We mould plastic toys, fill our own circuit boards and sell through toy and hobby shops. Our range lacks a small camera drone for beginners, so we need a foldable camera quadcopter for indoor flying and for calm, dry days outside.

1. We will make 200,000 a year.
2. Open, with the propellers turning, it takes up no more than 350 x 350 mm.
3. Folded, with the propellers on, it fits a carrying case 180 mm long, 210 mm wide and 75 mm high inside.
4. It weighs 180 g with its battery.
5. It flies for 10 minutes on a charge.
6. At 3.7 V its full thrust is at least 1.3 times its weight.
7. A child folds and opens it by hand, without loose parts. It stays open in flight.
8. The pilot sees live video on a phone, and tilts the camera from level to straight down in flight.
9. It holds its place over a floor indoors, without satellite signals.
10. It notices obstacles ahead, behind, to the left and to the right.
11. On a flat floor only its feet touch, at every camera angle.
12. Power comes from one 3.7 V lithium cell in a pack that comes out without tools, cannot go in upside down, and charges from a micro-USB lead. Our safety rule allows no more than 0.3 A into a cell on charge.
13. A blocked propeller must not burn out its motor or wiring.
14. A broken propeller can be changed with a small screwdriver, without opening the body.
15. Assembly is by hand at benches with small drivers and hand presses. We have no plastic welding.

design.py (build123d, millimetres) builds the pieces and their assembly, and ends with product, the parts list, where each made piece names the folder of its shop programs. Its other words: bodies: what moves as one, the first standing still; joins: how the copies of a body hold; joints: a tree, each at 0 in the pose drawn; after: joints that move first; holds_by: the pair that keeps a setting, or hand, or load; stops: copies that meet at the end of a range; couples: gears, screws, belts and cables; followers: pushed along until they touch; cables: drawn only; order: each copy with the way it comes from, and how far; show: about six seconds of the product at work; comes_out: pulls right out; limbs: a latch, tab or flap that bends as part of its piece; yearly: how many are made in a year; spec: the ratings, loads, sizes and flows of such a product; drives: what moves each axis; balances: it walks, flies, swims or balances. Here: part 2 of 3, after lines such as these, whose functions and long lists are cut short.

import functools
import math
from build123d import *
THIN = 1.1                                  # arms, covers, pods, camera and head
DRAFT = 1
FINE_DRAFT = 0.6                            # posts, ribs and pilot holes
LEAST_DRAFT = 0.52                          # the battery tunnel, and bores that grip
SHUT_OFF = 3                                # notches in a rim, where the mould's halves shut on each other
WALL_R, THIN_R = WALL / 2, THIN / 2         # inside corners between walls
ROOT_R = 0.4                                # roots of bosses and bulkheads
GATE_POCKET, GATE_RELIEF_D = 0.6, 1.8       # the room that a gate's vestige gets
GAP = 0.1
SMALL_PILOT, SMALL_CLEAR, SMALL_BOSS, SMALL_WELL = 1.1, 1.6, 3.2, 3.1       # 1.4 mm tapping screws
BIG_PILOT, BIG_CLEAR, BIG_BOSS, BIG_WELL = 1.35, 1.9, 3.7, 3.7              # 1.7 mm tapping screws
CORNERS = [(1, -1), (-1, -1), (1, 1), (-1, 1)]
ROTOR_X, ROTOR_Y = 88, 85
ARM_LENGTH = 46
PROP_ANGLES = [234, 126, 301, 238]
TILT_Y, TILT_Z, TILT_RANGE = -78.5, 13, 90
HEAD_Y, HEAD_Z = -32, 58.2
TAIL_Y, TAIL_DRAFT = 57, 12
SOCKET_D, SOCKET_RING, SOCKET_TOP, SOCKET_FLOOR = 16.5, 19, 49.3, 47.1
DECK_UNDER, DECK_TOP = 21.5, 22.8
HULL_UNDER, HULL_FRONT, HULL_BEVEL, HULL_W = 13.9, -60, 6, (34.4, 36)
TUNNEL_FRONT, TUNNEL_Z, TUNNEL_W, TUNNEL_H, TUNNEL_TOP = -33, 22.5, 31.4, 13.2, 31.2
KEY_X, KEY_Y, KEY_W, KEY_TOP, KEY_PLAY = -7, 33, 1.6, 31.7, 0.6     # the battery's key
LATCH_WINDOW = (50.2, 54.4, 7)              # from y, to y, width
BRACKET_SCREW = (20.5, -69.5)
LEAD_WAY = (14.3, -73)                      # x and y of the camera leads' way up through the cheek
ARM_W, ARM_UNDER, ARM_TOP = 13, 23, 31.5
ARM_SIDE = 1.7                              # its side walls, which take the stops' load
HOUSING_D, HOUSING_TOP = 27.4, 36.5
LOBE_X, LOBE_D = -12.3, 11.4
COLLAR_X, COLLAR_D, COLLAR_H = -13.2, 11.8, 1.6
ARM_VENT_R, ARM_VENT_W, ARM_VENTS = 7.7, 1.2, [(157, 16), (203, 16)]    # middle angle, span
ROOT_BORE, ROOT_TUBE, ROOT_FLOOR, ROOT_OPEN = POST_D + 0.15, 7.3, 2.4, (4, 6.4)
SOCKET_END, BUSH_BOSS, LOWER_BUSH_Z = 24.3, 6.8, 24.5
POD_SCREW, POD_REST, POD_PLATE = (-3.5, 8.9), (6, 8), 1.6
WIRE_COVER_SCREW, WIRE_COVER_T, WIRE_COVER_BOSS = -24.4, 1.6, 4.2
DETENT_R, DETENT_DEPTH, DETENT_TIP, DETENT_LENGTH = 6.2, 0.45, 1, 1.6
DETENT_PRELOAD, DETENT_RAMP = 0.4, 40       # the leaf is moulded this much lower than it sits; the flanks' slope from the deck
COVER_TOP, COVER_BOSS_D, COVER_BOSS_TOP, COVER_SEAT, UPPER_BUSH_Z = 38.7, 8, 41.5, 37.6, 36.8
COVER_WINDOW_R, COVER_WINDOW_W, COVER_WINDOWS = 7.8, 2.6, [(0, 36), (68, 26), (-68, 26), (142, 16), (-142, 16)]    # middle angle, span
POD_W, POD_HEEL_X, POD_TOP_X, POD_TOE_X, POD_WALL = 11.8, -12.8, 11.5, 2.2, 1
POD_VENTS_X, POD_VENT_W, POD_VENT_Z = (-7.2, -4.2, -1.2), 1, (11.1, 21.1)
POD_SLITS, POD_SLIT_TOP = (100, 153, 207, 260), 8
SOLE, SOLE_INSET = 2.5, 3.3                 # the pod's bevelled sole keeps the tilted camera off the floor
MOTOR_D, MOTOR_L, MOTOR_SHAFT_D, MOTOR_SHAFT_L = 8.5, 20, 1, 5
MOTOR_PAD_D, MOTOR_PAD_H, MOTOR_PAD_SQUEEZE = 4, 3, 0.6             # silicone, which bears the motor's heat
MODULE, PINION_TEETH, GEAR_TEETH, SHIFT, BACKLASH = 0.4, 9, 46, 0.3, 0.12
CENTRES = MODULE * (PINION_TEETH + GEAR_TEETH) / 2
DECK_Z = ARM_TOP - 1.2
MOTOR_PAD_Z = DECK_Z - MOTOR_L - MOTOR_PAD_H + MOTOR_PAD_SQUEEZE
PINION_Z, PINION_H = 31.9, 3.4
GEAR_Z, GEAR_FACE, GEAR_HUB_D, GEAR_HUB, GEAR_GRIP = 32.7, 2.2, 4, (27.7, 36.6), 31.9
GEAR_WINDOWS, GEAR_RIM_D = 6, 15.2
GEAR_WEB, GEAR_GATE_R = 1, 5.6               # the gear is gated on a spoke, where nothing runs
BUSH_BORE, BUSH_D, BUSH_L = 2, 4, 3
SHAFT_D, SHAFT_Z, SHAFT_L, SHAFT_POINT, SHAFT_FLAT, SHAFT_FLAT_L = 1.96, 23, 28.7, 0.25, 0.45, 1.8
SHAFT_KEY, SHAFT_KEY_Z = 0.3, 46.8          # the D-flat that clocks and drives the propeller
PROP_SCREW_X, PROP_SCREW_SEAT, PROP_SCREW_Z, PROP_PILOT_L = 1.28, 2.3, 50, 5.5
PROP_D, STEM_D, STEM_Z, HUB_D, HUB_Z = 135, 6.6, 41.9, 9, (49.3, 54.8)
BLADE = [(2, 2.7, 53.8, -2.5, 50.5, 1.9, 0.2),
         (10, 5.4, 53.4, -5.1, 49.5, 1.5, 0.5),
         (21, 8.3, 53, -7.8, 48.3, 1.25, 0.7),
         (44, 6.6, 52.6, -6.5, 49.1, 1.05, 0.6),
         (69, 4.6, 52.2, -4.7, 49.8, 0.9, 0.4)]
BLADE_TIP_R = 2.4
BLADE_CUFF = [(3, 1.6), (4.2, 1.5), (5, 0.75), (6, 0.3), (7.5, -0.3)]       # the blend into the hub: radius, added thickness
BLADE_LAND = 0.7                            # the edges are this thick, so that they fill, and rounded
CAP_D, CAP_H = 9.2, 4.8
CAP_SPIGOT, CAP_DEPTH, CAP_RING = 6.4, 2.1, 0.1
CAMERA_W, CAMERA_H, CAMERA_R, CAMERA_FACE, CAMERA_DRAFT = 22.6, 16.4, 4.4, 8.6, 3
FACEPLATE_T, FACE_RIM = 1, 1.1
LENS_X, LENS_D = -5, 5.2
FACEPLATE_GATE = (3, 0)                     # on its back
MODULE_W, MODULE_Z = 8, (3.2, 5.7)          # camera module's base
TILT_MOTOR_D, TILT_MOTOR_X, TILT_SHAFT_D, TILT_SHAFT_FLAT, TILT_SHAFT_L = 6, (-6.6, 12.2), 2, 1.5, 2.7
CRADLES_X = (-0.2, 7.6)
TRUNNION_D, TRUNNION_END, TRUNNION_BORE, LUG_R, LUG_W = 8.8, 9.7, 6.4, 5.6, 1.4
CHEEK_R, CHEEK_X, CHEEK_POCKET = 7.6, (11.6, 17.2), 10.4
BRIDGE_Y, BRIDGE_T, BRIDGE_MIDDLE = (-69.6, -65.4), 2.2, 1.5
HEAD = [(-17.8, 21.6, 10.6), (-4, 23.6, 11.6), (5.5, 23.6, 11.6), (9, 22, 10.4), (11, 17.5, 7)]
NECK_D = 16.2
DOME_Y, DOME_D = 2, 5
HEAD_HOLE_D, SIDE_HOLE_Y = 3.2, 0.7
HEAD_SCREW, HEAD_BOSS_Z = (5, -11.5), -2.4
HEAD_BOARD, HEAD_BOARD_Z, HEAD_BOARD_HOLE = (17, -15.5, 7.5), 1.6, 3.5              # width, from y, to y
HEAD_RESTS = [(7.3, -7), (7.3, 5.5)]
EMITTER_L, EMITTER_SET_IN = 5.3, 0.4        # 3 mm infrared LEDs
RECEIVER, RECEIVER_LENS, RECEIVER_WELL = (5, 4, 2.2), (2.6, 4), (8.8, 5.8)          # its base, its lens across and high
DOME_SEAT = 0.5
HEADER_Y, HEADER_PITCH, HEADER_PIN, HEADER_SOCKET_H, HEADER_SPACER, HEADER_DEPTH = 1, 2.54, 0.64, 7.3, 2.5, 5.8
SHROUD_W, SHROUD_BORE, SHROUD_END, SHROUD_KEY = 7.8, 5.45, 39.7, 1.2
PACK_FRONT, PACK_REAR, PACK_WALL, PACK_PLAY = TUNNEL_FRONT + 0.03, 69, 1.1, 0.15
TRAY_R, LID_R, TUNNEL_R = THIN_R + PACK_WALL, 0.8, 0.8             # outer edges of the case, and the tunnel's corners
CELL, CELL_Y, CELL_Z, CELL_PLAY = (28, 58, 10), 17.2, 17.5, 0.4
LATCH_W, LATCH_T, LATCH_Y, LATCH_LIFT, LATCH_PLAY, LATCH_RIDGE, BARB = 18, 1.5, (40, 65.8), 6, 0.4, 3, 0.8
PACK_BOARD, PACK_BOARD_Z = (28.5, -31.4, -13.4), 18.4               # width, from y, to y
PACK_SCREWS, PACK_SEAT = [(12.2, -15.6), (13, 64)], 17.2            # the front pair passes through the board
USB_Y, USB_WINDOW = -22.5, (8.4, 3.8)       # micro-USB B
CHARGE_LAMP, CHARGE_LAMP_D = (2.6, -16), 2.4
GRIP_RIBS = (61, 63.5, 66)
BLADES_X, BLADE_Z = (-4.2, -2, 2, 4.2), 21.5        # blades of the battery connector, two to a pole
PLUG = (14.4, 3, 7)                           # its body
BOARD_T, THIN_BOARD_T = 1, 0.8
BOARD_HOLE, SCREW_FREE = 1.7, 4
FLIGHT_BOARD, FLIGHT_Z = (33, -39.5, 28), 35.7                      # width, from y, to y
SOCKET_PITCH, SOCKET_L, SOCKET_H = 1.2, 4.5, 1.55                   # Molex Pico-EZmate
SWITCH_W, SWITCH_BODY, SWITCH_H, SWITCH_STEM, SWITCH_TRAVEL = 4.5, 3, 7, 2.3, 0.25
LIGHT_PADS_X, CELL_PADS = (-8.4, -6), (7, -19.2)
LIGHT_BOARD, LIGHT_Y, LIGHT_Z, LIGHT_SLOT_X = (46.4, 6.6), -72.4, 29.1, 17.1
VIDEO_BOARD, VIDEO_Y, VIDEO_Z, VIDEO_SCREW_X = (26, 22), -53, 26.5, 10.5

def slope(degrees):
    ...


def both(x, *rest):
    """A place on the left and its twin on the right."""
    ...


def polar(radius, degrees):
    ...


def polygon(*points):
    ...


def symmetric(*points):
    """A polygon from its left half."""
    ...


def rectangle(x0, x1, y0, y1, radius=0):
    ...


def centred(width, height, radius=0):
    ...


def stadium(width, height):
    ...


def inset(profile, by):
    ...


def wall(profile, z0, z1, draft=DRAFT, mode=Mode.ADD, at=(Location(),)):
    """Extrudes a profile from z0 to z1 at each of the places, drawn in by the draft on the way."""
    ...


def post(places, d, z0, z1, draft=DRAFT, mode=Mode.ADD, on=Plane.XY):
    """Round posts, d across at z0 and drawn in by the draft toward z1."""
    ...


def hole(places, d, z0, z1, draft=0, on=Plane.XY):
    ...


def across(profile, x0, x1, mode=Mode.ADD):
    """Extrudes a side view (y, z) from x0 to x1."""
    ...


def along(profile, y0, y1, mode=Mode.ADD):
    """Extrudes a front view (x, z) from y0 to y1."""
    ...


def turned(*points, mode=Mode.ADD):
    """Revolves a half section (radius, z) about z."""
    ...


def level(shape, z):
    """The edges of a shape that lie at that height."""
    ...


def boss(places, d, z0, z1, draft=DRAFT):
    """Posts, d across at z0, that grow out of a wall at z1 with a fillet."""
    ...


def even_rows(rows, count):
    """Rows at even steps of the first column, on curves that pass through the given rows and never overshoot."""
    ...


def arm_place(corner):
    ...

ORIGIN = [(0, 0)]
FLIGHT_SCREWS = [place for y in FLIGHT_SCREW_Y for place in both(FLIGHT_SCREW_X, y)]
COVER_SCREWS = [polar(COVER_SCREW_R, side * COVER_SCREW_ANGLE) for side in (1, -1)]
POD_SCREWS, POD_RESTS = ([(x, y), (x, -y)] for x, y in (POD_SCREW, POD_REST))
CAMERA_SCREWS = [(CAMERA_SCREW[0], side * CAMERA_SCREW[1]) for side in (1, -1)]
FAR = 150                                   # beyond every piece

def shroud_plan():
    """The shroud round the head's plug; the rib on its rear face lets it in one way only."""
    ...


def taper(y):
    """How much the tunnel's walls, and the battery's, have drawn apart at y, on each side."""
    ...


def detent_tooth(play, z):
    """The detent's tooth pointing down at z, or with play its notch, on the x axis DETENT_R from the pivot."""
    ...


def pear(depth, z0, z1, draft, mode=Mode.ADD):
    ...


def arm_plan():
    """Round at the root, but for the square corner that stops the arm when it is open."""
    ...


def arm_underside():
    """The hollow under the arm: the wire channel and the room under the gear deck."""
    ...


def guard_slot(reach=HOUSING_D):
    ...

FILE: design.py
def make_arm_a():
    """Front right and rear left."""
    motor, pivot = [(-CENTRES, 0)], [(-ARM_LENGTH, 0)]
    near, far = (x - ARM_LENGTH for x in ROOT_OPEN)
    with BuildPart() as pocket:             # the root is open above, where the leads leave it
        wall(Pos(ARM_W / 2 - ARM_LENGTH, 0) * stadium(2 * (ARM_W - ARM_SIDE), ARM_W - 2 * ARM_SIDE), ARM_TOP, ARM_UNDER + ROOT_FLOOR, FINE_DRAFT)
        along(polygon((near, ARM_UNDER), (far, ARM_TOP), (FAR, ARM_TOP), (FAR, ARM_UNDER)), -FAR, FAR, Mode.SUBTRACT)
    with BuildSketch() as vents:            # two curved slots behind the motor
        for middle, span in ARM_VENTS:
            with BuildLine(mode=Mode.PRIVATE) as line:
                CenterArc((0, 0), ARM_VENT_R, middle - span / 2, span)
            SlotArc(line.edge(), ARM_VENT_W)
    with BuildPart() as cup:                # the gears' room
        pear(THIN - 0.1, HOUSING_TOP, ARM_TOP, DRAFT)
        fillet(level(cup, ARM_TOP), THIN_R)
    with BuildPart() as arm:
        wall(arm_plan(), ARM_UNDER, ARM_TOP, FINE_DRAFT)
        chamfer(arm.edges().group_by(Axis.Z)[-1], 0.4)
        post(ORIGIN, HOUSING_D, ARM_UNDER, HOUSING_TOP, FINE_DRAFT)
        post([(LOBE_X, 0)], LOBE_D + 0.2, ARM_TOP - 0.5, HOUSING_TOP, FINE_DRAFT)
        post([(COLLAR_X, 0)], COLLAR_D, ARM_TOP - 0.5, ARM_TOP + COLLAR_H, 3)
        add([cup.solid(), arm_underside(), pocket.solid(), guard_slot()], mode=Mode.SUBTRACT)
        extrude(Pos(LOBE_X, 0, DECK_Z) * vents.sketch, amount=ARM_TOP - DECK_Z, dir=(0, 0, 1), mode=Mode.SUBTRACT)
        # pivot tube, tied to the wall on the side that the leads leave free
        post(pivot, ROOT_TUBE, ARM_TOP, ARM_UNDER + 0.5, -FINE_DRAFT)
        wall(rectangle(3, ARM_W / 2 - 0.8, -0.7, 0.7), ARM_UNDER + 0.5, ARM_TOP - 0.5, FINE_DRAFT,
             at=[Location((-ARM_LENGTH, 0, 0), (0, 0, turn)) for turn in (90, 170)])
        hole(pivot, ROOT_BORE, ARM_TOP, ARM_UNDER, -LEAST_DRAFT)
        hole(pivot, ROOT_BORE + 0.9, ARM_UNDER, ARM_UNDER + 0.5, 45)
        # motor socket, tight over its whole length and slit to let the leads by
        boss(motor, ARM_W - THIN - 0.5, SOCKET_END, DECK_Z, FINE_DRAFT)
        hole(motor, MOTOR_D, SOCKET_END, DECK_Z, LEAST_DRAFT)
        hole(motor, MOTOR_D + 0.7, SOCKET_END, SOCKET_END + 0.4, 45)
        wall(rectangle(-CENTRES - 8, -CENTRES, -1.5, 1.5), SOCKET_END - 0.1, DECK_Z, DRAFT, Mode.SUBTRACT)
        hole(motor, 5.4, DECK_Z, ARM_TOP)
        # seat of the lower bush, which goes in from above and is then shut in by the gear's hub
        seat = LOWER_BUSH_Z + BUSH_L
        boss(ORIGIN, BUSH_BOSS, LOWER_BUSH_Z - THIN, DECK_Z, FINE_DRAFT)
        hole(ORIGIN, BUSH_D - 0.04, LOWER_BUSH_Z, seat)
        hole(ORIGIN, BUSH_D + 0.5, seat, seat - 0.3, 45)
        hole(ORIGIN, BUSH_D + 0.5, seat, ARM_TOP, -DRAFT)
        hole(ORIGIN, BUSH_BORE + 0.6, LOWER_BUSH_Z - THIN, LOWER_BUSH_Z)
        # bosses for the gear cover, the pod and the wire cover
        post(COVER_SCREWS, SMALL_BOSS, HOUSING_TOP, ARM_TOP - 0.3, -FINE_DRAFT)
        hole(COVER_SCREWS, SMALL_PILOT, HOUSING_TOP, ARM_TOP + 0.2, FINE_DRAFT)
        boss(POD_SCREWS, SMALL_BOSS, ARM_UNDER + POD_PLATE, DECK_Z)
        post(POD_RESTS, 2.2, ARM_UNDER + POD_PLATE, DECK_Z + 0.3, -DRAFT)
        hole(POD_SCREWS, SMALL_PILOT, ARM_UNDER + POD_PLATE, DECK_Z - 1, FINE_DRAFT)
        boss([(WIRE_COVER_SCREW, 0)], WIRE_COVER_BOSS, ARM_UNDER + WIRE_COVER_T, DECK_Z)
        hole([(WIRE_COVER_SCREW, 0)], BIG_PILOT, ARM_UNDER + WIRE_COVER_T, DECK_Z - 0.5, FINE_DRAFT)
    return arm.part


def make_arm_b():
    """Front left and rear right."""
    with BuildPart() as arm:
        add(make_arm_a())
        mirror(about=Plane.XZ, mode=Mode.REPLACE)
    return arm.part


def make_wire_cover():
    """Closes the arm's channel. Its inner end is the folding detent's leaf."""
    half = ARM_W / 2 - ARM_SIDE - 0.15
    with BuildPart() as cover:
        wall(rectangle(DETENT_R - DETENT_LENGTH / 2 - ARM_LENGTH, POD_HEEL_X - 3, -half, half), ARM_UNDER, ARM_UNDER + WIRE_COVER_T)
        hole([(POD_HEEL_X, 0)], POD_W + 0.4, ARM_UNDER, ARM_TOP)
        add(Pos(-ARM_LENGTH, 0) * detent_tooth(0, DECK_TOP - DETENT_DEPTH - DETENT_PRELOAD))
        hole([(WIRE_COVER_SCREW, 0)], BIG_CLEAR, ARM_UNDER, ARM_TOP)
    return cover.part


def make_gear_cover():
    under = COVER_TOP - THIN
    with BuildSketch() as windows:
        for middle, span in COVER_WINDOWS:
            with BuildLine(mode=Mode.PRIVATE) as line:
                CenterArc((0, 0), COVER_WINDOW_R, middle - span / 2, span)
            SlotArc(line.edge(), COVER_WINDOW_W)
        with Locations((LOBE_X, 0)):
            with PolarLocations(2.3, 4, 45):
                Circle(0.8)
    with BuildPart() as cover:
        pear(0, HOUSING_TOP, COVER_TOP, 6)
        chamfer(cover.edges().group_by(Axis.Z)[-1], 0.9)
        pear(THIN + 0.05, HOUSING_TOP, HOUSING_TOP - 0.8, 3)
        pear(2 * THIN, HOUSING_TOP - 0.8, under, 3, Mode.SUBTRACT)
        hole(COVER_SCREWS, SMALL_BOSS + 0.4, HOUSING_TOP, HOUSING_TOP - 1)
        post(COVER_SCREWS, SMALL_BOSS + 0.6, HOUSING_TOP, under + 0.2, 0)
        post([(LOBE_X, 0)], 8, COVER_TOP - 0.1, COVER_TOP + 0.3, 35)
        turned((0, UPPER_BUSH_Z), (BUSH_BOSS / 2, UPPER_BUSH_Z), (BUSH_BOSS / 2 + 0.05, under + 0.2), (COVER_BOSS_D / 2 + 0.1, under + 0.2),
               (COVER_BOSS_D / 2, COVER_BOSS_TOP - 0.9), (COVER_BOSS_D / 2 - 0.3, COVER_BOSS_TOP - 0.3), (COVER_BOSS_D / 2 - 0.9, COVER_BOSS_TOP),
               (0, COVER_BOSS_TOP))
        hole(ORIGIN, BUSH_D - 0.04, UPPER_BUSH_Z, UPPER_BUSH_Z + BUSH_L)
        hole(ORIGIN, BUSH_D + 0.5, UPPER_BUSH_Z, UPPER_BUSH_Z + 0.3, 45)
        hole(ORIGIN, BUSH_BORE + 0.6, UPPER_BUSH_Z, COVER_BOSS_TOP)
        extrude(Pos(0, 0, under) * windows.sketch, amount=2, dir=(0, 0, 1), mode=Mode.SUBTRACT)
        hole(COVER_SCREWS, SMALL_WELL - 0.2, COVER_SEAT, COVER_TOP)
        hole(COVER_SCREWS, SMALL_CLEAR, HOUSING_TOP, COVER_TOP)
    return cover.part


def pod_body(depth):
    """The pod, with a round heel under the motor, a raked, bevelled toe and a narrow sole; or what lies that deep inside it."""
    def plan(z, drawn_in=0):
        half = POD_W / 2 - depth - drawn_in - (ARM_UNDER - z) * slope(DRAFT)
        toe = POD_TOE_X + (POD_TOP_X - POD_TOE_X) * (z - SOLE) / (ARM_UNDER - SOLE) - depth * 1.1 - drawn_in
        bevel = 2 - depth / 2 - drawn_in / 3
        with BuildSketch(Plane.XY.offset(z)) as sketch:
            with BuildLine():
                Polyline((POD_HEEL_X, -half), (toe - bevel, -half), (toe, bevel - half), (toe, half - bevel), (toe - bevel, half), (POD_HEEL_X, half))
                ThreePointArc((POD_HEEL_X, half), (POD_HEEL_X - half, 0), (POD_HEEL_X, -half))
            make_face()
        return sketch.sketch
    with BuildPart() as body:
        loft([plan(depth, SOLE_INSET - depth * 0.65), plan(SOLE + depth / 2), plan(ARM_UNDER + (POD_PLATE if depth else 0))], ruled=True)
    return body.solid()


def pod_vents(side, reach=POD_W):
    with BuildPart() as vents:
        for x in POD_VENTS_X:
            along(rectangle(x - POD_VENT_W / 2, x + POD_VENT_W / 2, *POD_VENT_Z), side * (POD_W / 2 - 2), side * reach)
    return vents.solids()


def pod_slits():
    with BuildPart() as slits:
        wall(rectangle(POD_W / 2 - 1.7, POD_W, -0.4, 0.4), POD_SLIT_TOP, -1, -SHUT_OFF,       # tapered
             at=[Location((POD_HEEL_X, 0, 0), (0, 0, a)) for a in POD_SLITS])
    return slits.solids()


POD_SPIGOT_D = HOUSING_D - 2 * THIN - 0.3


def make_pod():
    with BuildPart() as room:
        add(pod_body(POD_WALL))
        fillet(room.edges() - level(room, ARM_UNDER + POD_PLATE), POD_WALL)
    with BuildPart() as spigot:             # it enters the arm, and has a flat for the gate
        add(pod_body(0))
        wall(centred(FAR, FAR), ARM_UNDER, ARM_UNDER + POD_PLATE, 0)
        fillet(level(spigot, ARM_UNDER).filter_by(lambda edge: edge.length < FAR / 2), POD_WALL / 2)
        turned((0, ARM_UNDER - 1), (POD_SPIGOT_D / 2 - slope(3), ARM_UNDER - 1), (POD_SPIGOT_D / 2, ARM_UNDER),
               (POD_SPIGOT_D / 2 - POD_PLATE * slope(3), ARM_UNDER + POD_PLATE), (0, ARM_UNDER + POD_PLATE), mode=Mode.INTERSECT)
        wall(rectangle(-FAR, FAR, POD_SPIGOT_D / 2 - GATE_POCKET, FAR), ARM_UNDER, ARM_TOP, -3, Mode.SUBTRACT)
    with BuildPart() as pod:
        add([pod_body(0), spigot.solid()])
        add([room.solid(), *pod_vents(1), *pod_vents(-1), *pod_slits()], mode=Mode.SUBTRACT)
        wall(rectangle(-FAR, 3.5 - CENTRES, -POD_W / 2, POD_W / 2), ARM_UNDER, ARM_TOP, 0, Mode.SUBTRACT)
        # crossed ribs carry the pad that presses on the middle of the motor's end cap
        wall(centred(THIN, MOTOR_PAD_D + 0.4), MOTOR_PAD_Z, POD_WALL - 0.1, -FINE_DRAFT, at=[Pos(-CENTRES, 0) * Rot(0, 0, turn) for turn in (0, 90)])
        hole(POD_SCREWS, SMALL_CLEAR, ARM_UNDER, ARM_TOP)
    return pod.part


def gear_profile(teeth, shift, backlash=0):
    """Involute teeth, 20 degrees, the first on the x axis."""
    pitch = MODULE * teeth / 2
    base, tip, root = pitch * math.cos(math.radians(20)), pitch + MODULE * (0.95 + shift), pitch - MODULE * (1.25 - shift)

    def flank(r):
        pressure = math.acos(min(base / r, 1))
        thickness = MODULE * (math.pi / 2 + 2 * shift * slope(20)) - backlash
        return math.degrees(thickness / (2 * pitch) + slope(20) - math.radians(20) - math.tan(pressure) + pressure)
    start = max(root, base)
    radii = [start + (tip - start) * k / 4 for k in range(5)]
    edges = []
    for n in range(teeth):
        middle, step = 360 * n / teeth, 360 / teeth
        up, down = ([polar(r, middle + side * flank(r)) for r in radii] for side in (-1, 1))
        edges += [Edge.make_spline(up), Edge.make_line(up[-1], down[-1]), Edge.make_spline(down[::-1])]
        foot, next_foot = polar(root, middle + flank(start)), polar(root, middle + step - flank(start))
        edges.append(Edge.make_line(foot, next_foot))
        if start > root:
            edges += [Edge.make_line(down[0], foot), Edge.make_line(next_foot, polar(start, middle + step - flank(start)))]
    return Face(Wire(edges))


def make_main_gear():
    web = GEAR_Z + GEAR_WEB
    with BuildSketch() as windows:
        with PolarLocations(0, GEAR_WINDOWS):
            add(polygon(polar(4, -15), polar(6.9, -18), polar(6.9, 0), polar(6.9, 18), polar(4, 15)))
        fillet(windows.vertices(), 0.4)
    with BuildPart() as gear:
        extrude(Pos(0, 0, GEAR_Z) * gear_profile(GEAR_TEETH, -SHIFT, BACKLASH), amount=GEAR_FACE, dir=(0, 0, 1))
        hole(ORIGIN, GEAR_RIM_D, GEAR_Z + GEAR_FACE, web, 3)
        post(ORIGIN, GEAR_HUB_D + 0.2, GEAR_Z, GEAR_HUB[1], 1.5)
        post(ORIGIN, GEAR_HUB_D + 0.2, GEAR_Z, GEAR_HUB[0], FINE_DRAFT)
        extrude(Pos(0, 0, GEAR_Z) * windows.sketch, amount=web - GEAR_Z, dir=(0, 0, 1), mode=Mode.SUBTRACT)
        hole(ORIGIN, SHAFT_D - 0.04, *GEAR_HUB)                # it grips the shaft's knurl from GEAR_GRIP up
        hole(ORIGIN, SHAFT_D + 0.2, GEAR_HUB[0], GEAR_GRIP, FINE_DRAFT)
    return gear.part


def make_rotor_shaft():
    """Knurled under the gear. The D-flat clocks the propeller, so that its screw finds the notch and lies in it like a cotter"""
    flat = PROP_SCREW_Z - SHAFT_Z
    with BuildPart() as shaft:
        Cylinder(SHAFT_D / 2, SHAFT_L, align=(Align.CENTER, Align.CENTER, Align.MIN))
        chamfer(shaft.edges().filter_by(GeomType.CIRCLE), SHAFT_POINT)
        along(rectangle(SHAFT_D / 2 - SHAFT_FLAT, SHAFT_D, flat - SHAFT_FLAT_L / 2, flat + SHAFT_FLAT_L / 2), -SHAFT_D, SHAFT_D, Mode.SUBTRACT)
        along(rectangle(SHAFT_KEY - SHAFT_D / 2, -SHAFT_D, SHAFT_KEY_Z - SHAFT_Z, SHAFT_L), -SHAFT_D, SHAFT_D, Mode.SUBTRACT)
    return shaft.part


def blade_arc(row, lift, thickness):
    """Poles of the cambered line across one blade section, lifted at its edges and thickened at its middle."""
    r, lead_y, lead_z, trail_y, trail_z, _, camber = row
    return [Vector(r, lead_y, lead_z + lift), Vector(r, lead_y * 0.6 + trail_y * 0.4, lead_z * 0.6 + trail_z * 0.4 + 2 * camber + thickness - lift),
            Vector(r, trail_y, trail_z + lift)]


BLADE_ROWS = even_rows(BLADE, 18)


def blade_section(row):
    top, under = blade_arc(row, BLADE_LAND / 2, row[5]), blade_arc(row, -BLADE_LAND / 2, -row[5])
    lead, middle, trail = blade_arc(row, 0, 0)
    nose, tail = (edge + (edge - middle).normalized() * BLADE_LAND for edge in (lead, trail))
    curves = [top, (top[2], tail, under[2]), under[::-1], (under[0], nose, top[0])]
    return Face(Wire([Edge.make_bezier(*poles) for poles in curves]))


def cuff_row(radius, more):
    """A section of the root's blend: thicker than the blade there, and ending inside its edges."""
    row = min(even_rows(BLADE, 135), key=lambda row: abs(row[0] - radius))
    (lead, middle, trail), t = blade_arc(row, 0, 0), 0.06
    ends = [a * (1 - t) ** 2 + middle * (2 * t * (1 - t)) + b * t * t for a, b in ((lead, trail), (trail, lead))]
    return [row[0], *[size for end in ends for size in (end.Y, end.Z)], row[5] + more, row[6]]


def make_propeller_a():
    """Turns anticlockwise seen from above: front right and rear left."""
    with BuildSketch() as tip:
        Polygon((0, -20), (PROP_D / 2, -BLADE[-1][1] - 0.1), (PROP_D / 2, BLADE[-1][1] + 0.1), (0, 20), align=None)
        fillet(tip.vertices().group_by(Axis.X)[-1], BLADE_TIP_R)
    with BuildPart() as blade:
        loft([blade_section(row) for row in BLADE_ROWS])
        loft([blade_section(cuff_row(*cuff)) for cuff in BLADE_CUFF])
        extrude(tip.sketch, amount=HUB_Z[1] - GAP, mode=Mode.INTERSECT)
    with BuildPart() as prop:
        turned((0, STEM_Z), (STEM_D / 2 - 0.1, STEM_Z), (STEM_D / 2, HUB_Z[0] - 0.8), (HUB_D / 2 - 0.05, HUB_Z[0]), (HUB_D / 2, sum(HUB_Z) / 2),
               (HUB_D / 2 - 0.05, HUB_Z[1]), (0, HUB_Z[1]))
        add([blade.solid(), Rot(0, 0, 180) * blade.solid()])
        hole(ORIGIN, SHAFT_D + 0.18, STEM_Z, SHAFT_Z + SHAFT_L, LEAST_DRAFT)
        hole(ORIGIN, BUSH_BORE + 0.7, STEM_Z, STEM_Z + 0.4, 45)
        # the bore's flat, with a lead-in
        flat, end = SHAFT_KEY - SHAFT_D / 2 - 0.02, SHAFT_Z + SHAFT_L
        along(polygon((flat - 0.5, SHAFT_KEY_Z + GAP), (flat - 0.04, SHAFT_KEY_Z + 0.8), (flat, end + GAP), (flat - 0.5, end + GAP)), -1, 1)
        # the cap's socket with a groove for its ring, and the cross screw
        r, top = CAP_SPIGOT / 2, HUB_Z[1]
        turned((0, top), (r + 0.3, top), (r, top - 0.3), (r, top - 0.9), (r + CAP_RING, top - 1.2), (r + CAP_RING, top - 1.8),
               (r - 0.1, top - CAP_DEPTH - 0.2), (0, top - CAP_DEPTH - 0.2), mode=Mode.SUBTRACT)
        hole([(PROP_SCREW_X, PROP_SCREW_Z)], SMALL_PILOT, -PROP_SCREW_SEAT, PROP_PILOT_L - PROP_SCREW_SEAT, FINE_DRAFT, on=Plane.XZ)
        hole([(PROP_SCREW_X, PROP_SCREW_Z)], SMALL_WELL - 0.2, -PROP_SCREW_SEAT, -HUB_D / 2, on=Plane.XZ)
    return prop.part


def make_propeller_b():
    """Turns clockwise seen from above: front left and rear right."""
    with BuildPart() as prop:
        add(make_propeller_a())
        mirror(about=Plane.XZ, mode=Mode.REPLACE)
    return prop.part


def make_propeller_cap():
    """Its spigot is 0.08 tight in the hub, and a ring 0.2 over the socket's size keeps it there when the hub creeps."""
    r, ring = CAP_SPIGOT / 2 + 0.04, CAP_SPIGOT / 2 + CAP_RING
    bore = r - 1.15
    with BuildPart() as cap:
        with BuildSketch(Plane.XZ):
            with BuildLine():
                Polyline((bore, 1.2), (bore + 0.06, -CAP_DEPTH), (r - 0.15, -CAP_DEPTH), (ring, -1.5), (ring, -1.25), (r, -0.95), (r, 0),
                         (CAP_D / 2, 0))
                ThreePointArc((CAP_D / 2, 0), (CAP_D * 0.345, CAP_H * 0.71), (0.2, CAP_H))
                Polyline((0.2, CAP_H), (0, CAP_H), (0, bore + 1), (bore - 1.2, bore + 1), (bore, 1.2))
            make_face()
        revolve(axis=Axis.Z)
    return cap.part


# ---------------------------------------------------------------- camera

def camera_plan(depth=0):
    return inset(centred(CAMERA_W, CAMERA_H, CAMERA_R), depth)


def trunnion_seats():
    """The camera's two bearing holes. The bracket's lug swings in the notch beside the left one and ends the tilt"""
    with BuildPart() as seats:
        for side in (1, -1):
            post(ORIGIN, TRUNNION_D + 0.2, side * (TRUNNION_END - 0.2), side * (CAMERA_W / 2 + 1), 0, on=Plane.YZ)
        with BuildSketch(mode=Mode.PRIVATE) as notch:
            add(rectangle(-LUG_W / 2, 2 * LUG_R, -2 * LUG_R, LUG_W / 2))
            Circle(LUG_R + 0.3, mode=Mode.INTERSECT)
        across(notch.face(), TRUNNION_END - 0.2, CAMERA_W / 2 + 1)
    return seats.solids()


def cradles(z):
    """Two ribs from the seam to z"""
    wall(centred(THIN, TILT_MOTOR_D + 2.4), 0, z, -FINE_DRAFT, at=[Pos(x, 0) for x in CRADLES_X])


def camera_bores():
    """Seats for the tilt motor and the trunnions, half in each half"""
    hole(ORIGIN, TILT_MOTOR_D + 0.05, *TILT_MOTOR_X, on=Plane.YZ)
    add(trunnion_seats(), mode=Mode.SUBTRACT)


def make_camera_front():
    seat = CAMERA_FACE - FACEPLATE_T - 0.2
    with BuildPart() as front:
        wall(camera_plan(), 0, CAMERA_FACE, CAMERA_DRAFT)
        wall(camera_plan(THIN), 0, seat - 1, CAMERA_DRAFT, Mode.SUBTRACT)
        wall(camera_plan(CAMERA_FACE * slope(CAMERA_DRAFT) + FACE_RIM), CAMERA_FACE, seat, DRAFT, Mode.SUBTRACT)
        hole([(LENS_X, 0)], LENS_D + 0.15, seat - 1, seat)
        hole([FACEPLATE_GATE], GATE_RELIEF_D, seat - 1, seat)       # behind the faceplate's gate
        post(CAMERA_SCREWS, SMALL_BOSS + 0.4, 0, seat - 0.7, -FINE_DRAFT)
        hole(CAMERA_SCREWS, SMALL_PILOT, 0, 5, FINE_DRAFT)
        for side in (1, -1):                # ledges that the camera module is glued to
            wall(Pos(LENS_X, side * (MODULE_W / 2 - 0.2)) * centred(4, 1.2), MODULE_Z[1], seat - 0.7, -DRAFT)
        cradles(seat - 0.7)
        camera_bores()
    return front.part


def camera_back(depth):
    """The rear half: a barrel about the tilt axis, so that it turns under the nose."""
    with BuildPart() as back:
        wall(camera_plan(depth), 0, -CAMERA_H, CAMERA_DRAFT)
        post(ORIGIN, CAMERA_H - 2 * depth - 0.1, -CAMERA_W, CAMERA_W, 0, Mode.INTERSECT, Plane.YZ)
    return back.solid()


def make_camera_rear():
    with BuildPart() as rear:
        add(camera_back(0))
        add(camera_back(THIN), mode=Mode.SUBTRACT)
        with BuildPart(mode=Mode.PRIVATE) as wells:
            post(CAMERA_SCREWS, SMALL_WELL + 1.6, 0, -CAMERA_H, -FINE_DRAFT)
            cradles(-CAMERA_H)
            add(camera_back(THIN / 2), mode=Mode.INTERSECT)
        add(wells.part)
        hole(CAMERA_SCREWS, SMALL_WELL - 0.2, -1.5, -CAMERA_H, -FINE_DRAFT)
        hole(CAMERA_SCREWS, SMALL_CLEAR, 0, -2)
        camera_bores()
    return rear.part


def make_camera_faceplate():
    with BuildPart() as plate:
        wall(camera_plan(CAMERA_FACE * slope(CAMERA_DRAFT) + FACE_RIM + GAP), 0, FACEPLATE_T, 2)
        hole([(LENS_X, 0)], LENS_D + 0.15, 0, FACEPLATE_T, -8)
    return plate.part

def tilt_shaft_section(play):
    """The gear motor's flatted shaft."""
    with BuildSketch() as sketch:
        Circle(TILT_SHAFT_D / 2 + play)
        with Locations((0, TILT_SHAFT_FLAT + play)):
            Rectangle(2 * TILT_SHAFT_D, TILT_SHAFT_D, mode=Mode.SUBTRACT)
    return sketch.face()


def cheek_pocket(side, reach=CAMERA_W):
    """What is cored from that side. The motor goes in through the right cheek; its nose runs in the left one, where its shaft is keyed."""
    nose = TILT_MOTOR_X[1] + 0.3
    with BuildPart() as pocket:
        if side > 0:
            floor = TILT_MOTOR_X[1] + TILT_SHAFT_L
            across(tilt_shaft_section(0.02), nose, floor)
        else:
            floor = CHEEK_X[0] + 1.2
            post(ORIGIN, TRUNNION_BORE, nose, 0, 0, on=Plane.YZ)
            post(ORIGIN, TRUNNION_BORE, 0, -floor, -LEAST_DRAFT, on=Plane.YZ)
        post(ORIGIN, CHEEK_POCKET, side * floor, side * reach, -FINE_DRAFT, on=Plane.YZ)
    return pocket.solid()


BRACKET_TOP = DECK_UNDER - TILT_Z
CHEEK_BACK = CHEEK_R + (BRACKET_TOP - BRIDGE_T) * slope(SHUT_OFF)


def make_camera_bracket():
    """Origin on the tilt axis, axes as the aircraft's."""
    ears = both(BRACKET_SCREW[0], BRACKET_SCREW[1] - TILT_Y)
    front, rear = (y - TILT_Y for y in BRIDGE_Y)
    lean = 10 * slope(DRAFT)
    with BuildSketch() as side_view:
        Circle(CHEEK_R)
        Polygon((0, 0), (CHEEK_R, 0), (CHEEK_BACK, BRACKET_TOP - BRIDGE_T), (CHEEK_BACK, BRACKET_TOP), (1, BRACKET_TOP), (-1, CHEEK_R - 0.2),
                align=None)
    with BuildPart() as cheek:
        across(side_view.face(), CHEEK_X[0] - 1, CHEEK_X[1] + 1)
        along(polygon((CHEEK_X[0], 0), (CHEEK_X[0] + lean, -10), (CHEEK_X[1] - lean, -10), (CHEEK_X[1], 0), (CHEEK_X[1] - lean, 10),
                      (CHEEK_X[0] + lean, 10)), -FAR, FAR, Mode.INTERSECT)
        post(ORIGIN, TRUNNION_D, CHEEK_X[0] + 0.5, TRUNNION_END + 0.3, 0, on=Plane.YZ)
        post(ORIGIN, TRUNNION_D, TRUNNION_END + 0.3, TRUNNION_END, 45, on=Plane.YZ)
        wall(Pos(LEAD_WAY[0], -CHEEK_R) * centred(2.2, 4.2, 1), CHEEK_R, 2.6, 3, Mode.SUBTRACT)     # the dimple in its front
    with BuildPart() as bracket:
        add([cheek.solid(), cheek.solid().mirror(Plane.YZ)])
        wall(rectangle(TRUNNION_END + 0.3, CHEEK_X[0] + 0.5, -LUG_W / 2, LUG_W / 2), 1, LUG_R, FINE_DRAFT)
        wall(rectangle(-BRACKET_SCREW[0], BRACKET_SCREW[0], front, rear), BRACKET_TOP - BRIDGE_T, BRACKET_TOP)
        for x, _ in both(sum(CHEEK_X) / 2, 0):
            wall(rectangle(x - 2.4, x + 2.4, CHEEK_R - 0.8, front + 0.5), BRACKET_TOP - BRIDGE_T, BRACKET_TOP)
        post(ears, 5.4, BRACKET_TOP - BRIDGE_T, BRACKET_TOP)
        hole(ears, BIG_CLEAR, 0, BRACKET_TOP)
        # the bridge is thinner where the driver passes to the camera's screws; the leads come down the right cheek
        wall(rectangle(-CHEEK_X[0], CHEEK_X[0], front - 1, rear + 1), BRACKET_TOP - BRIDGE_T, BRACKET_TOP - BRIDGE_MIDDLE, 0, Mode.SUBTRACT)
        wall(Pos(-LEAD_WAY[0], LEAD_WAY[1] - TILT_Y - 1.3) * centred(3.2, 4.8, 0.8), BRACKET_TOP, 1, DRAFT, Mode.SUBTRACT)
        add([cheek_pocket(1), cheek_pocket(-1)], mode=Mode.SUBTRACT)
    return bracket.part


def make_cheek_cap():
    r = CHEEK_POCKET / 2
    with BuildPart() as cap:
        turned((0, 0.2), (r - 1.9, 0.2), (r - 1.1, -0.4), (r - 1, -1.2), (r - 0.25, -1.2), (r - 0.03, -0.9), (r - 0.02, 0), (r + 0.9, 0),
               (r + 0.7, 0.7), (r - 1.2, 0.7), (r - 1.5, 1.3), (0, 1.3))
    return cap.part


# ---------------------------------------------------------------- obstacle head

@functools.cache
def head_body(depth):
    """The head, open at its face, or what lies that deep inside it."""
    rows = [(y, w - 2 * depth, h - 2 * depth) for y, w, h in HEAD]
    if depth:
        rows = [(HEAD[0][0] - 2, *rows[0][1:]), *rows[1:-2],
                *[(y - depth * k, w - 2 * depth * (1 - k / 2), h - 2 * depth * (1 - k / 2)) for k, (y, w, h) in zip((0.5, 1), HEAD[-2:])]]
    with BuildPart() as body:
        loft([Plane.XZ.offset(-y) * stadium(w, h) for y, w, h in rows], ruled=True)
        if depth == THIN:
            fillet(body.edges().filter_by_position(Axis.Y, rows[-2][0] - GAP, rows[-2][0] + GAP) + body.faces().sort_by(Axis.Y)[-1].edges(), THIN)
    return body.solid()


def emitter_holes():
    reach = HEAD[1][1] / 2 + 2
    with BuildPart() as holes:
        post([(SIDE_HOLE_Y, 0)], HEAD_HOLE_D, -reach, reach, 0, on=Plane.YZ)
        post(ORIGIN, HEAD_HOLE_D, -reach / 2, -reach, 0, on=Plane.XZ)
    return holes.solids()


def head_half(way):
    """The plain shell on one side of the seam, with half of each emitter's hole."""
    with BuildPart() as half:
        add(head_body(0))
        post([(SIDE_HOLE_Y, 0)], HEAD_HOLE_D + 1.6, -HEAD[1][1] / 2 - 0.25, HEAD[1][1] / 2 + 0.25, 0, on=Plane.YZ)
        add(head_body(THIN), mode=Mode.SUBTRACT)
        add(emitter_holes(), mode=Mode.SUBTRACT)
        split(bisect_by=Plane.XY, keep=Keep.TOP if way > 0 else Keep.BOTTOM)
    return half.part


HEAD_ROOF = HEAD[1][2] / 2


HEAD_BOARD_TOP = HEAD_BOARD_Z + THIN_BOARD_T


def make_head_top():
    with BuildPart() as top:
        add(head_half(1))
        # a wall from the roof down to the board shuts the receiver off from the emitters
        well = Pos(0, DOME_Y) * centred(*RECEIVER_WELL, 0.5)
        wall(inset(well, -1), HEAD_BOARD_TOP, HEAD_ROOF - 0.7, -DRAFT)
        wall(well, HEAD_BOARD_TOP, HEAD_ROOF - THIN, DRAFT, Mode.SUBTRACT)
        hole([(0, DOME_Y)], DOME_D - 1.4, HEAD_ROOF - 2, HEAD_ROOF)
        hole([(0, DOME_Y)], DOME_D + 0.1, HEAD_ROOF - DOME_SEAT, HEAD_ROOF + 1)
        hole([(DOME_D / 2 - GATE_RELIEF_D / 2, DOME_Y)], GATE_RELIEF_D, HEAD_ROOF - 2, HEAD_ROOF)      # under the dome's gate
        # the screw bosses pass through the board and locate it
        post(both(*HEAD_SCREW), SMALL_BOSS, HEAD_BOSS_Z, HEAD_BOARD_TOP, -FINE_DRAFT)
        post(both(*HEAD_SCREW), SMALL_BOSS + 1.2, HEAD_BOARD_TOP, HEAD_ROOF - 1, -FINE_DRAFT)
        hole(both(*HEAD_SCREW), SMALL_PILOT, HEAD_BOSS_Z, HEAD_ROOF - 1.6, FINE_DRAFT)
    return top.part


NECK_FOOT = SOCKET_FLOOR - HEAD_Z


def shroud_bore():
    with BuildPart() as bore:
        plan, end = Pos(0, HEADER_Y) * centred(SHROUD_BORE, SHROUD_BORE, THIN_R), SHROUD_END - HEAD_Z
        wall(plan, end, NECK_FOOT + THIN, LEAST_DRAFT)
        wall(inset(plan, -0.25), end, end + 0.5, 30)
    return bore.solid()


def make_head_base():
    with BuildPart() as neck:
        post(ORIGIN, NECK_D, NECK_FOOT, -2.6, -DRAFT)
        chamfer(neck.edges().sort_by(Axis.Z)[0], 0.4)
        add(head_body(THIN / 2), mode=Mode.SUBTRACT)
    with BuildPart() as base:
        add(head_half(-1))
        add(neck.part)
        hole(ORIGIN, NECK_D - 2 * THIN, NECK_FOOT + THIN, -2, -DRAFT)
        fillet(level(base, NECK_FOOT + THIN), THIN_R)
        # the shroud guards the plug's pins and leads them onto the socket
        wall(Pos(0, HEADER_Y) * shroud_plan(), SHROUD_END - HEAD_Z, NECK_FOOT + 0.3, -LEAST_DRAFT)
        fillet(level(base, NECK_FOOT).filter_by(lambda edge: edge.length < NECK_D), THIN_R)
        add(shroud_bore(), mode=Mode.SUBTRACT)
        # rests for the board, and screw wells
        post([place for rest in HEAD_RESTS for place in both(*rest)], 1.8, HEAD_BOARD_Z, 1 - HEAD_ROOF, -DRAFT)
        post(both(*HEAD_SCREW), SMALL_WELL + 1.8, HEAD_BOSS_Z, 1 - HEAD_ROOF, -DRAFT)
        hole(both(*HEAD_SCREW), SMALL_WELL - 0.2, HEAD_BOSS_Z - 1.2, -HEAD_ROOF, -DRAFT)
        hole(both(*HEAD_SCREW), SMALL_CLEAR, HEAD_BOSS_Z, -HEAD_ROOF)
    return base.part


def make_head_face():
    """z along the line of sight. Its spigot lines up the two halves."""
    _, w, h = HEAD[0]
    with BuildPart() as face:
        wall(stadium(w, h), 0, 1.6, 3)
        wall(inset(stadium(w, h), 0.8), 1.6, 1.2, 5, Mode.SUBTRACT)
        post(ORIGIN, HEAD_HOLE_D + 1.8, 1.2, 1.5, 20)
        wall(inset(stadium(w, h), THIN + 0.05), 0, -1, 2)
        wall(inset(stadium(w, h), 2 * THIN + 0.15), -1, 0, 2, Mode.SUBTRACT)
        hole(ORIGIN, HEAD_HOLE_D, -1, 2)
    return face.part


def make_head_dome():
    """The receiver's lens stands up inside it. It is frosted, and scatters an echo from any side onto the lens; origin on the roof."""
    r, skin_t = DOME_D / 2, 1
    crown = r - 0.4
    with BuildPart() as dome:
        with BuildSketch(Plane.XZ):
            with BuildLine():
                Polyline((r - skin_t - 0.02, 0), (r - skin_t, -DOME_SEAT), (r, -DOME_SEAT), (r - 0.02, 0))
                RadiusArc((r - 0.02, 0), (0.2, crown), -r)
                Polyline((0.2, crown), (0, crown), (0, crown - skin_t), (0.2, crown - skin_t))
                RadiusArc((0.2, crown - skin_t), (r - skin_t - 0.02, 0), r - skin_t)
            make_face()
        revolve(axis=Axis.Z)
    return dome.part


# ---------------------------------------------------------------- battery

def pack_under(y):
    return TUNNEL_Z - TUNNEL_H / 2 + PACK_PLAY - taper(y)


def pack_top(y):
    return 2 * TUNNEL_Z - pack_under(y)


def pack_half(y):
    return TUNNEL_W / 2 - PACK_PLAY + taper(y)


PACK_RIM = pack_top(PACK_FRONT) - PACK_WALL
BOARD_SCREWS, TAIL_SCREWS = (both(*place) for place in PACK_SCREWS)
PACK_BOARD_TOP = PACK_BOARD_Z + THIN_BOARD_T
CELL_FRONT, CELL_REAR = CELL_Y - CELL[1] / 2, CELL_Y + CELL[1] / 2
USB_SILL = PACK_BOARD_TOP - 0.6


def pack_plan(depth):
    with BuildSketch() as sketch:
        add(symmetric(*[(pack_half(y) - depth, y) for y in (PACK_FRONT + depth, PACK_REAR - depth)]))
        fillet(sketch.vertices(), max(2 - depth, 0.3))
    return sketch.face()


def pack_half_body(depth, skin_z):
    """Tray or lid, from the rim to the floor or roof that skin_z gives; or what lies that deep inside it. Its rounded edges lead it in."""
    way = math.copysign(1, skin_z(0) - PACK_RIM)
    side_view = [(-FAR, PACK_RIM - 3 * way), *[(y, skin_z(y) - way * depth) for y in (-FAR, FAR)], (FAR, PACK_RIM - 3 * way)]
    with BuildPart() as body:
        wall(pack_plan(depth), PACK_RIM, skin_z(FAR), FINE_DRAFT)
        across(polygon(*side_view), -FAR, FAR, Mode.INTERSECT)
        fillet((body.faces().sort_by(Axis.Z)[-1] if way > 0 else body.faces().sort_by(Axis.Z)[0]).edges(), (LID_R if way > 0 else TRAY_R) - depth)
    return body.solid()


def blade_window():
    with BuildPart() as window:
        along(rectangle(BLADES_X[0] - 1, BLADES_X[-1] + 1, BLADE_Z - 1.8, BLADE_Z + 1.8), PACK_FRONT + 1.5, PACK_FRONT - 20)
    return window.solid()


def usb_notch():
    """Open to the rim, so that the board drops in with its socket standing in the wall."""
    half = USB_WINDOW[0] / 2
    with BuildPart() as notch:
        wall(rectangle(PACK_BOARD[0] / 2 - 0.5, PACK_BOARD[0] / 2 + 3, USB_Y - half, USB_Y + half), USB_SILL, PACK_RIM, -SHUT_OFF)
    return notch.solid()


def make_battery_tray():
    root, tip = LATCH_Y
    catch = LATCH_WINDOW[1] - LATCH_PLAY
    barb = pack_under(catch) - PACK_PLAY - BARB
    floor = pack_under(PACK_FRONT) + 0.3
    with BuildPart() as room:               # a bulkhead, notched for the leads, stands between board and cell
        add(pack_half_body(PACK_WALL, pack_under))
        back = CELL_FRONT - CELL_PLAY
        wall(rectangle(-TUNNEL_W, TUNNEL_W, back - 0.95, back), PACK_RIM - 1.5, floor - 0.5, -LEAST_DRAFT, Mode.SUBTRACT)
        fillet(room.edges().filter_by_position(Axis.Y, back - 2, back + 1).filter_by_position(Axis.Z, 0, PACK_RIM - 2), ROOT_R)
        wall(centred(2.2, 5), TUNNEL_Z, PACK_RIM, -DRAFT, at=[Pos(*place) for place in both(CELL_PADS[0], CELL_FRONT)])
    with BuildPart() as fittings:
        # the board is screwed down, and two stops box the cell in on its rails
        post(BOARD_SCREWS + TAIL_SCREWS, SMALL_WELL + 1.8, PACK_BOARD_Z, pack_under(PACK_REAR), -DRAFT)
        wall(rectangle(2 - PACK_BOARD[0] / 2, PACK_BOARD[0] / 2 - 2, PACK_BOARD[1] + 0.8, PACK_BOARD[1] + 1.8), PACK_BOARD_Z, floor, -DRAFT)
        for side in (1, -1):
            wall(rectangle(side * (LATCH_W / 2 + 1.2), side * TUNNEL_W, CELL_REAR + CELL_PLAY, CELL_REAR + CELL_PLAY + 1), PACK_RIM - 2.5, floor - 1,
                 -FINE_DRAFT)
        for x, end in ((0, root - 4), *both(LATCH_W / 2 + 2, CELL_REAR + CELL_PLAY + 0.5)):
            wall(rectangle(x - 0.7, x + 0.7, CELL_FRONT - CELL_PLAY - 0.5, end), CELL_Z, floor - 1, -DRAFT)
        add(pack_half_body(PACK_WALL / 2, pack_under), mode=Mode.INTERSECT)
    with BuildPart() as tray:
        add(pack_half_body(0, pack_under))
        add([room.solid(), blade_window(), usb_notch()], mode=Mode.SUBTRACT)
        add(fittings.part)
        hole(BOARD_SCREWS + TAIL_SCREWS, SMALL_WELL - 0.2, PACK_SEAT, HULL_UNDER, -DRAFT)
        hole(BOARD_SCREWS + TAIL_SCREWS, SMALL_CLEAR, PACK_SEAT, PACK_BOARD_Z)
        # latch: a tongue in the floor, with a barb that leads in and a ridge that stands proud of the hull; 5 N there frees it
        across(polygon(*[(y, pack_under(y) + t) for y, t in ((root - 3, 0.5), (root - 3, PACK_WALL - GAP), (root - 1, LATCH_T), (tip, LATCH_T),
                                                             (tip, 0.5))]), -LATCH_W / 2, LATCH_W / 2)
        slot = symmetric((LATCH_W / 2, tip), (LATCH_W / 2, root), (LATCH_W / 2 + 1, root), (LATCH_W / 2 + 1, tip + 1))
        wall(slot, HULL_UNDER, CELL_Z, 0, Mode.SUBTRACT)
        inside, ridge = pack_under(catch) + 0.2, pack_under(tip) - LATCH_RIDGE
        across(polygon((catch - 3.4, inside), (catch - 0.5, barb), (catch, barb), (catch, inside)), -3, 3)
        wall(Pos(0, tip - 1.4) * stadium(LATCH_W - 6, 2), inside, ridge, 4)
    return tray.part


def make_battery_lid():
    stop = LATCH_Y[1] - 1.6
    lifted = pack_under(stop) + LATCH_T + (stop + 0.6 - LATCH_Y[0]) * slope(LATCH_LIFT)
    with BuildPart() as lip:                # it locates the lid at both ends, clear of the cell
        wall(pack_plan(PACK_WALL + GAP), PACK_RIM, PACK_RIM - 1, 3)
        wall(pack_plan(2 * PACK_WALL), PACK_RIM - 1, PACK_RIM, 3, Mode.SUBTRACT)
        wall(rectangle(-FAR, FAR, USB_Y - USB_WINDOW[0] / 2 - 1.2, CELL_REAR + 3), PACK_RIM - 2, PACK_RIM, 0, Mode.SUBTRACT)
    with BuildPart() as lid:
        add(pack_half_body(0, pack_top))
        add(lid_hollow(), mode=Mode.SUBTRACT)
        add(lip.part)
        # screw bosses, the tab that closes the notch over the charging socket, and the charge lamps' window
        for places, z in ((BOARD_SCREWS, PACK_BOARD_TOP), (TAIL_SCREWS, PACK_BOARD_Z)):
            post(places, SMALL_BOSS, z, pack_top(places[0][1]) - 0.5, -FINE_DRAFT)
            hole(places, SMALL_PILOT, z, PACK_RIM - 1.5, FINE_DRAFT)
        middle = pack_half(USB_Y - USB_WINDOW[0] / 2) - 0.58
        loft([Pos(middle, USB_Y, USB_SILL + rise) * centred(thickness, USB_WINDOW[0] - 2 * GAP + 2 * rise * slope(SHUT_OFF))
              for rise, thickness in ((USB_WINDOW[1], 0.95), (PACK_RIM + 0.3 - USB_SILL, 1.07))], ruled=True)
        hole([CHARGE_LAMP], CHARGE_LAMP_D, PACK_RIM, TUNNEL_TOP)
        # a rib stops the latch before it is overbent
        wall(rectangle(-3, 3, stop - 0.6, stop + 0.6), lifted + 0.02, pack_top(stop) - 0.5, -FINE_DRAFT)
        # upside down, the key meets the hull's end 18 mm before the blades; ribs for the finger
        wall(Pos(KEY_X, (KEY_Y + TAIL_Y) / 2) * Rot(0, 0, 90) * stadium(TAIL_Y - KEY_Y, KEY_W), pack_top(KEY_Y) - 0.3, KEY_TOP)
        wall(stadium(LATCH_W, 1.2), pack_top(TAIL_Y) - 0.3, pack_top(PACK_REAR) + 0.5, 10, at=[Pos(0, y) for y in GRIP_RIBS])
    return lid.part


def lid_hollow():
    """The lid's roof keeps its thickness as it rises toward the tail."""
    with BuildPart() as hollow:
        wall(pack_plan(2 * PACK_WALL + 0.05), PACK_RIM, pack_top(FAR), 3)
        across(polygon((CELL_FRONT, PACK_RIM), (FAR, PACK_RIM), *[(y, pack_top(y) - PACK_WALL) for y in (FAR, CELL_FRONT)]),
               -FAR, FAR, Mode.INTERSECT)
    return hollow.solid()


# ---------------------------------------------------------------- bare circuit boards

def board(outline, thickness, holes=(), d=BOARD_HOLE):
    with BuildPart() as bare:
        extrude(outline, amount=thickness, dir=(0, 0, 1))
        if holes:
            hole(holes, d, 0, thickness)
    return bare.part


def make_flight_board():
    width, front, rear = FLIGHT_BOARD
    return board(rectangle(-width / 2, width / 2, front, rear, 2), BOARD_T, FLIGHT_SCREWS)


def make_light_board():
    return board(centred(*LIGHT_BOARD, 1), THIN_BOARD_T)


def make_head_board():
    width, front, rear = HEAD_BOARD
    return board(rectangle(-width / 2, width / 2, front, rear, 2), THIN_BOARD_T, both(*HEAD_SCREW), HEAD_BOARD_HOLE)


def make_battery_board():
    width, front, rear = PACK_BOARD
    return board(rectangle(-width / 2, width / 2, front, rear, 1), THIN_BOARD_T, BOARD_SCREWS)


# ---------------------------------------------------------------- bought parts

def make_screw(d, length):
    """Pan-head tapping screw with a cross recess."""
    with BuildPart() as screw:
        turned((0, -length), (0.1 * d, -length), (d / 2, 0.8 * d - length), (d / 2, 0), (0.95 * d, 0), (0.95 * d, 0.48 * d), (0.66 * d, 0.83 * d),
               (0, 0.83 * d))
        wall(centred(d, 0.22 * d), 0.83 * d, 0.35 * d, 0, Mode.SUBTRACT, [Rot(0, 0, 0), Rot(0, 0, 90)])
    return screw.part


def make_motor():
    """8520 coreless motor; origin on its front face."""
    with BuildPart() as motor:
        post(ORIGIN, MOTOR_D, 0, -MOTOR_L, 0)
        chamfer(motor.edges().filter_by(GeomType.CIRCLE), 0.3)
        hole(ORIGIN, MOTOR_SHAFT_D + 0.04, 0, 2 - MOTOR_L)
    return motor.part


def make_motor_shaft():
    with BuildPart() as shaft:
        post(ORIGIN, MOTOR_SHAFT_D, 2.1 - MOTOR_L, MOTOR_SHAFT_L, 0)
    return shaft.part


def make_pinion():
    """The brass pinion that the motor is sold with."""
    with BuildPart() as pinion:
        extrude(gear_profile(PINION_TEETH, SHIFT), amount=PINION_H, dir=(0, 0, 1))
        hole(ORIGIN, MOTOR_SHAFT_D, 0, PINION_H)
    return pinion.part


def make_motor_pad():
    with BuildPart() as pad:
        post(ORIGIN, MOTOR_PAD_D, 0, MOTOR_PAD_H, 0)
    return pad.part


def make_bush():
    with BuildPart() as bush:
        post(ORIGIN, BUSH_D, 0, BUSH_L, 0)
        hole(ORIGIN, BUSH_BORE, 0, BUSH_L)
        chamfer(bush.edges().filter_by(GeomType.CIRCLE), 0.15)
    return bush.part


def make_tilt_motor():
    with BuildPart() as motor:
        post(ORIGIN, TILT_MOTOR_D, *TILT_MOTOR_X, 0, on=Plane.YZ)
        hole(ORIGIN, TILT_SHAFT_D + 0.04, TILT_MOTOR_X[1], TILT_MOTOR_X[1] - 4, on=Plane.YZ)
    return motor.part


def make_tilt_shaft():
    face = TILT_MOTOR_X[1]
    with BuildPart() as shaft:
        post(ORIGIN, TILT_SHAFT_D, face - 3.9, face + TILT_SHAFT_L, 0, on=Plane.YZ)
        across(rectangle(-TILT_SHAFT_D, TILT_SHAFT_D, TILT_SHAFT_FLAT - TILT_SHAFT_D / 2, TILT_SHAFT_D), face + GAP, face + TILT_SHAFT_L,
               Mode.SUBTRACT)
    return shaft.part


def make_camera_module():
    """Origin on the front of its base, z along the line of sight."""
    with BuildPart() as module:
        wall(centred(MODULE_W, MODULE_W), MODULE_Z[0] - MODULE_Z[1], 0, 0)
        turned((0, 0), (LENS_D / 2, 0), (LENS_D / 2, 2.7), (LENS_D / 2 - 0.5, 2.7), (1.1, 2.2), (0.6, 2.45), (0, 2.5))
    return module.part


def make_video_module():
    with BuildPart() as module:
        wall(centred(*VIDEO_BOARD, 1), 0, BOARD_T, 0)
        wall(Pos(0, 2.5) * centred(14, 12, 0.5), BOARD_T, BOARD_T + 2.2, 0)         # shield can
        hole(both(VIDEO_SCREW_X, 0), BOARD_HOLE, 0, BOARD_T)
    return module.part


def make_cell():
    with BuildPart() as cell:
        Box(*CELL, align=(Align.CENTER, Align.CENTER, Align.MIN))
        fillet(cell.edges().filter_by(Axis.Y), 2)
    return cell.part


def make_battery_plug():
    """Origin on its rear face, between the blades."""
    with BuildPart() as plug:
        wall(rectangle(-PLUG[0] / 2, PLUG[0] / 2, -PLUG[1], 0), -PLUG[2] / 2, PLUG[2] / 2, 0)
        for x in BLADES_X:
            wall(rectangle(x - 0.3, x + 0.3, 0, 7), -1.25, 1.25, 0)
    return plug.part


PACK_SOCKET = (12, 6, 5)


def make_battery_socket():
    """Origin on the board, under the middle of its mouth."""
    height = BLADE_Z - PACK_BOARD_TOP
    with BuildPart() as socket:
        wall(rectangle(-PACK_SOCKET[0] / 2, PACK_SOCKET[0] / 2, 0, PACK_SOCKET[1]), 0, PACK_SOCKET[2], 0)
        for x in BLADES_X:
            wall(rectangle(x - 0.33, x + 0.33, 0, 5), height - 1.4, height + 1.4, 0, Mode.SUBTRACT)
    return socket.part


def plug_plan(poles):
    """The corner cut off one side keys it."""
    half, end = poles * SOCKET_PITCH / 2 + 0.3, SOCKET_L / 2 - 0.4
    return polygon((-half, -end), (half, -end), (half, end - 0.6), (half - 0.6, end), (-half, end))


def make_socket(poles):
    with BuildPart() as socket:
        wall(centred(poles * SOCKET_PITCH + 1.8, SOCKET_L), 0, SOCKET_H, 0)
        wall(plug_plan(poles), 0.2, SOCKET_H, 0, Mode.SUBTRACT)
        wall(Pos(0, -SOCKET_L / 2) * centred(poles * SOCKET_PITCH, 1), SOCKET_H - 0.6, SOCKET_H, 0, Mode.SUBTRACT)    # the wires' way out
    return socket.part


def make_plug(poles):
    with BuildPart() as plug:
        wall(inset(plug_plan(poles), -0.02), 0.2, SOCKET_H + 0.3, 0)
    return plug.part


def make_switch():
    with BuildPart() as switch:
        wall(centred(SWITCH_W, SWITCH_W), 0, SWITCH_BODY, 0)
        hole(ORIGIN, SWITCH_STEM + 0.06, 0.8 - SWITCH_TRAVEL, SWITCH_BODY)
    return switch.part


def make_switch_plunger():
    with BuildPart() as plunger:
        post(ORIGIN, SWITCH_STEM, 0.8, SWITCH_H, 0)
    return plunger.part


HEADER_PINS = [Pos(x * HEADER_PITCH / 2, y * HEADER_PITCH / 2) for x, y in CORNERS]


def make_head_socket():
    with BuildPart() as socket:
        wall(centred(2 * HEADER_PITCH, 2 * HEADER_PITCH), 0, HEADER_SOCKET_H, 0)
        wall(centred(HEADER_PIN - 0.02, HEADER_PIN - 0.02), HEADER_SOCKET_H, 1, 0, Mode.SUBTRACT, HEADER_PINS)
    return socket.part


def make_head_plug():
    """A stacking header with two spacers, which stops short of the socket so that the neck seats; origin under the head board."""
    stack = FLIGHT_Z + BOARD_T + HEADER_SOCKET_H + 0.3 - HEAD_Z - HEAD_BOARD_Z
    with BuildPart() as plug:
        wall(centred(HEADER_PIN, HEADER_PIN), 0, stack - HEADER_DEPTH, 0, at=HEADER_PINS)
        for z in (-HEADER_SPACER, stack):
            wall(centred(2 * HEADER_PITCH, 2 * HEADER_PITCH), z, z + HEADER_SPACER, 0)
    return plug.part


def make_emitter():
    """A 3 mm LED in a black sleeve that leaves only its lens bare; origin at the lens's tip, z along the beam."""
    sleeve, lens = HEAD_HOLE_D / 2 - 0.02, 1.45
    with BuildPart() as emitter:
        with BuildSketch(Plane.XZ):
            with BuildLine():
                Polyline((0, 0), (0, -EMITTER_L), (sleeve, -EMITTER_L), (sleeve, -0.4), (1.1, -0.4))
                RadiusArc((1.1, -0.4), (0.1, 0), -lens)
                Line((0.1, 0), (0, 0))
            make_face()
        revolve(axis=Axis.Z)
    return emitter.part


def make_receiver():
    d, height = RECEIVER_LENS
    with BuildPart() as receiver:
        post(ORIGIN, d, 0, height, 0)
        fillet(receiver.edges().sort_by(Axis.Z)[-1], d / 2 - GAP)
        wall(centred(*RECEIVER[:2]), 0, RECEIVER[2], 0)
    return receiver.part


# ---------------------------------------------------------------- where the pieces stand

UP, DOWN, AHEAD, ASTERN, LEFT, RIGHT = (0, 0, 1), (0, 0, -1), (0, -1, 0), (0, 1, 0), (1, 0, 0), (-1, 0, 0)
UPSIDE_DOWN = Rot(180, 0, 0)
CORNER_NAMES = ["front left", "front right", "rear left", "rear right"]
HAND = [("B", 1), ("A", 1), ("A", 2), ("B", 2)]                     # of arm and propeller at each corner, and its copy's number
ARMS = [arm_place(c) for c in CORNERS]
ROTORS = [Location((x * ROTOR_X, y * ROTOR_Y, 0), (0, 0, angle)) for (x, y), angle in zip(CORNERS, PROP_ANGLES)]
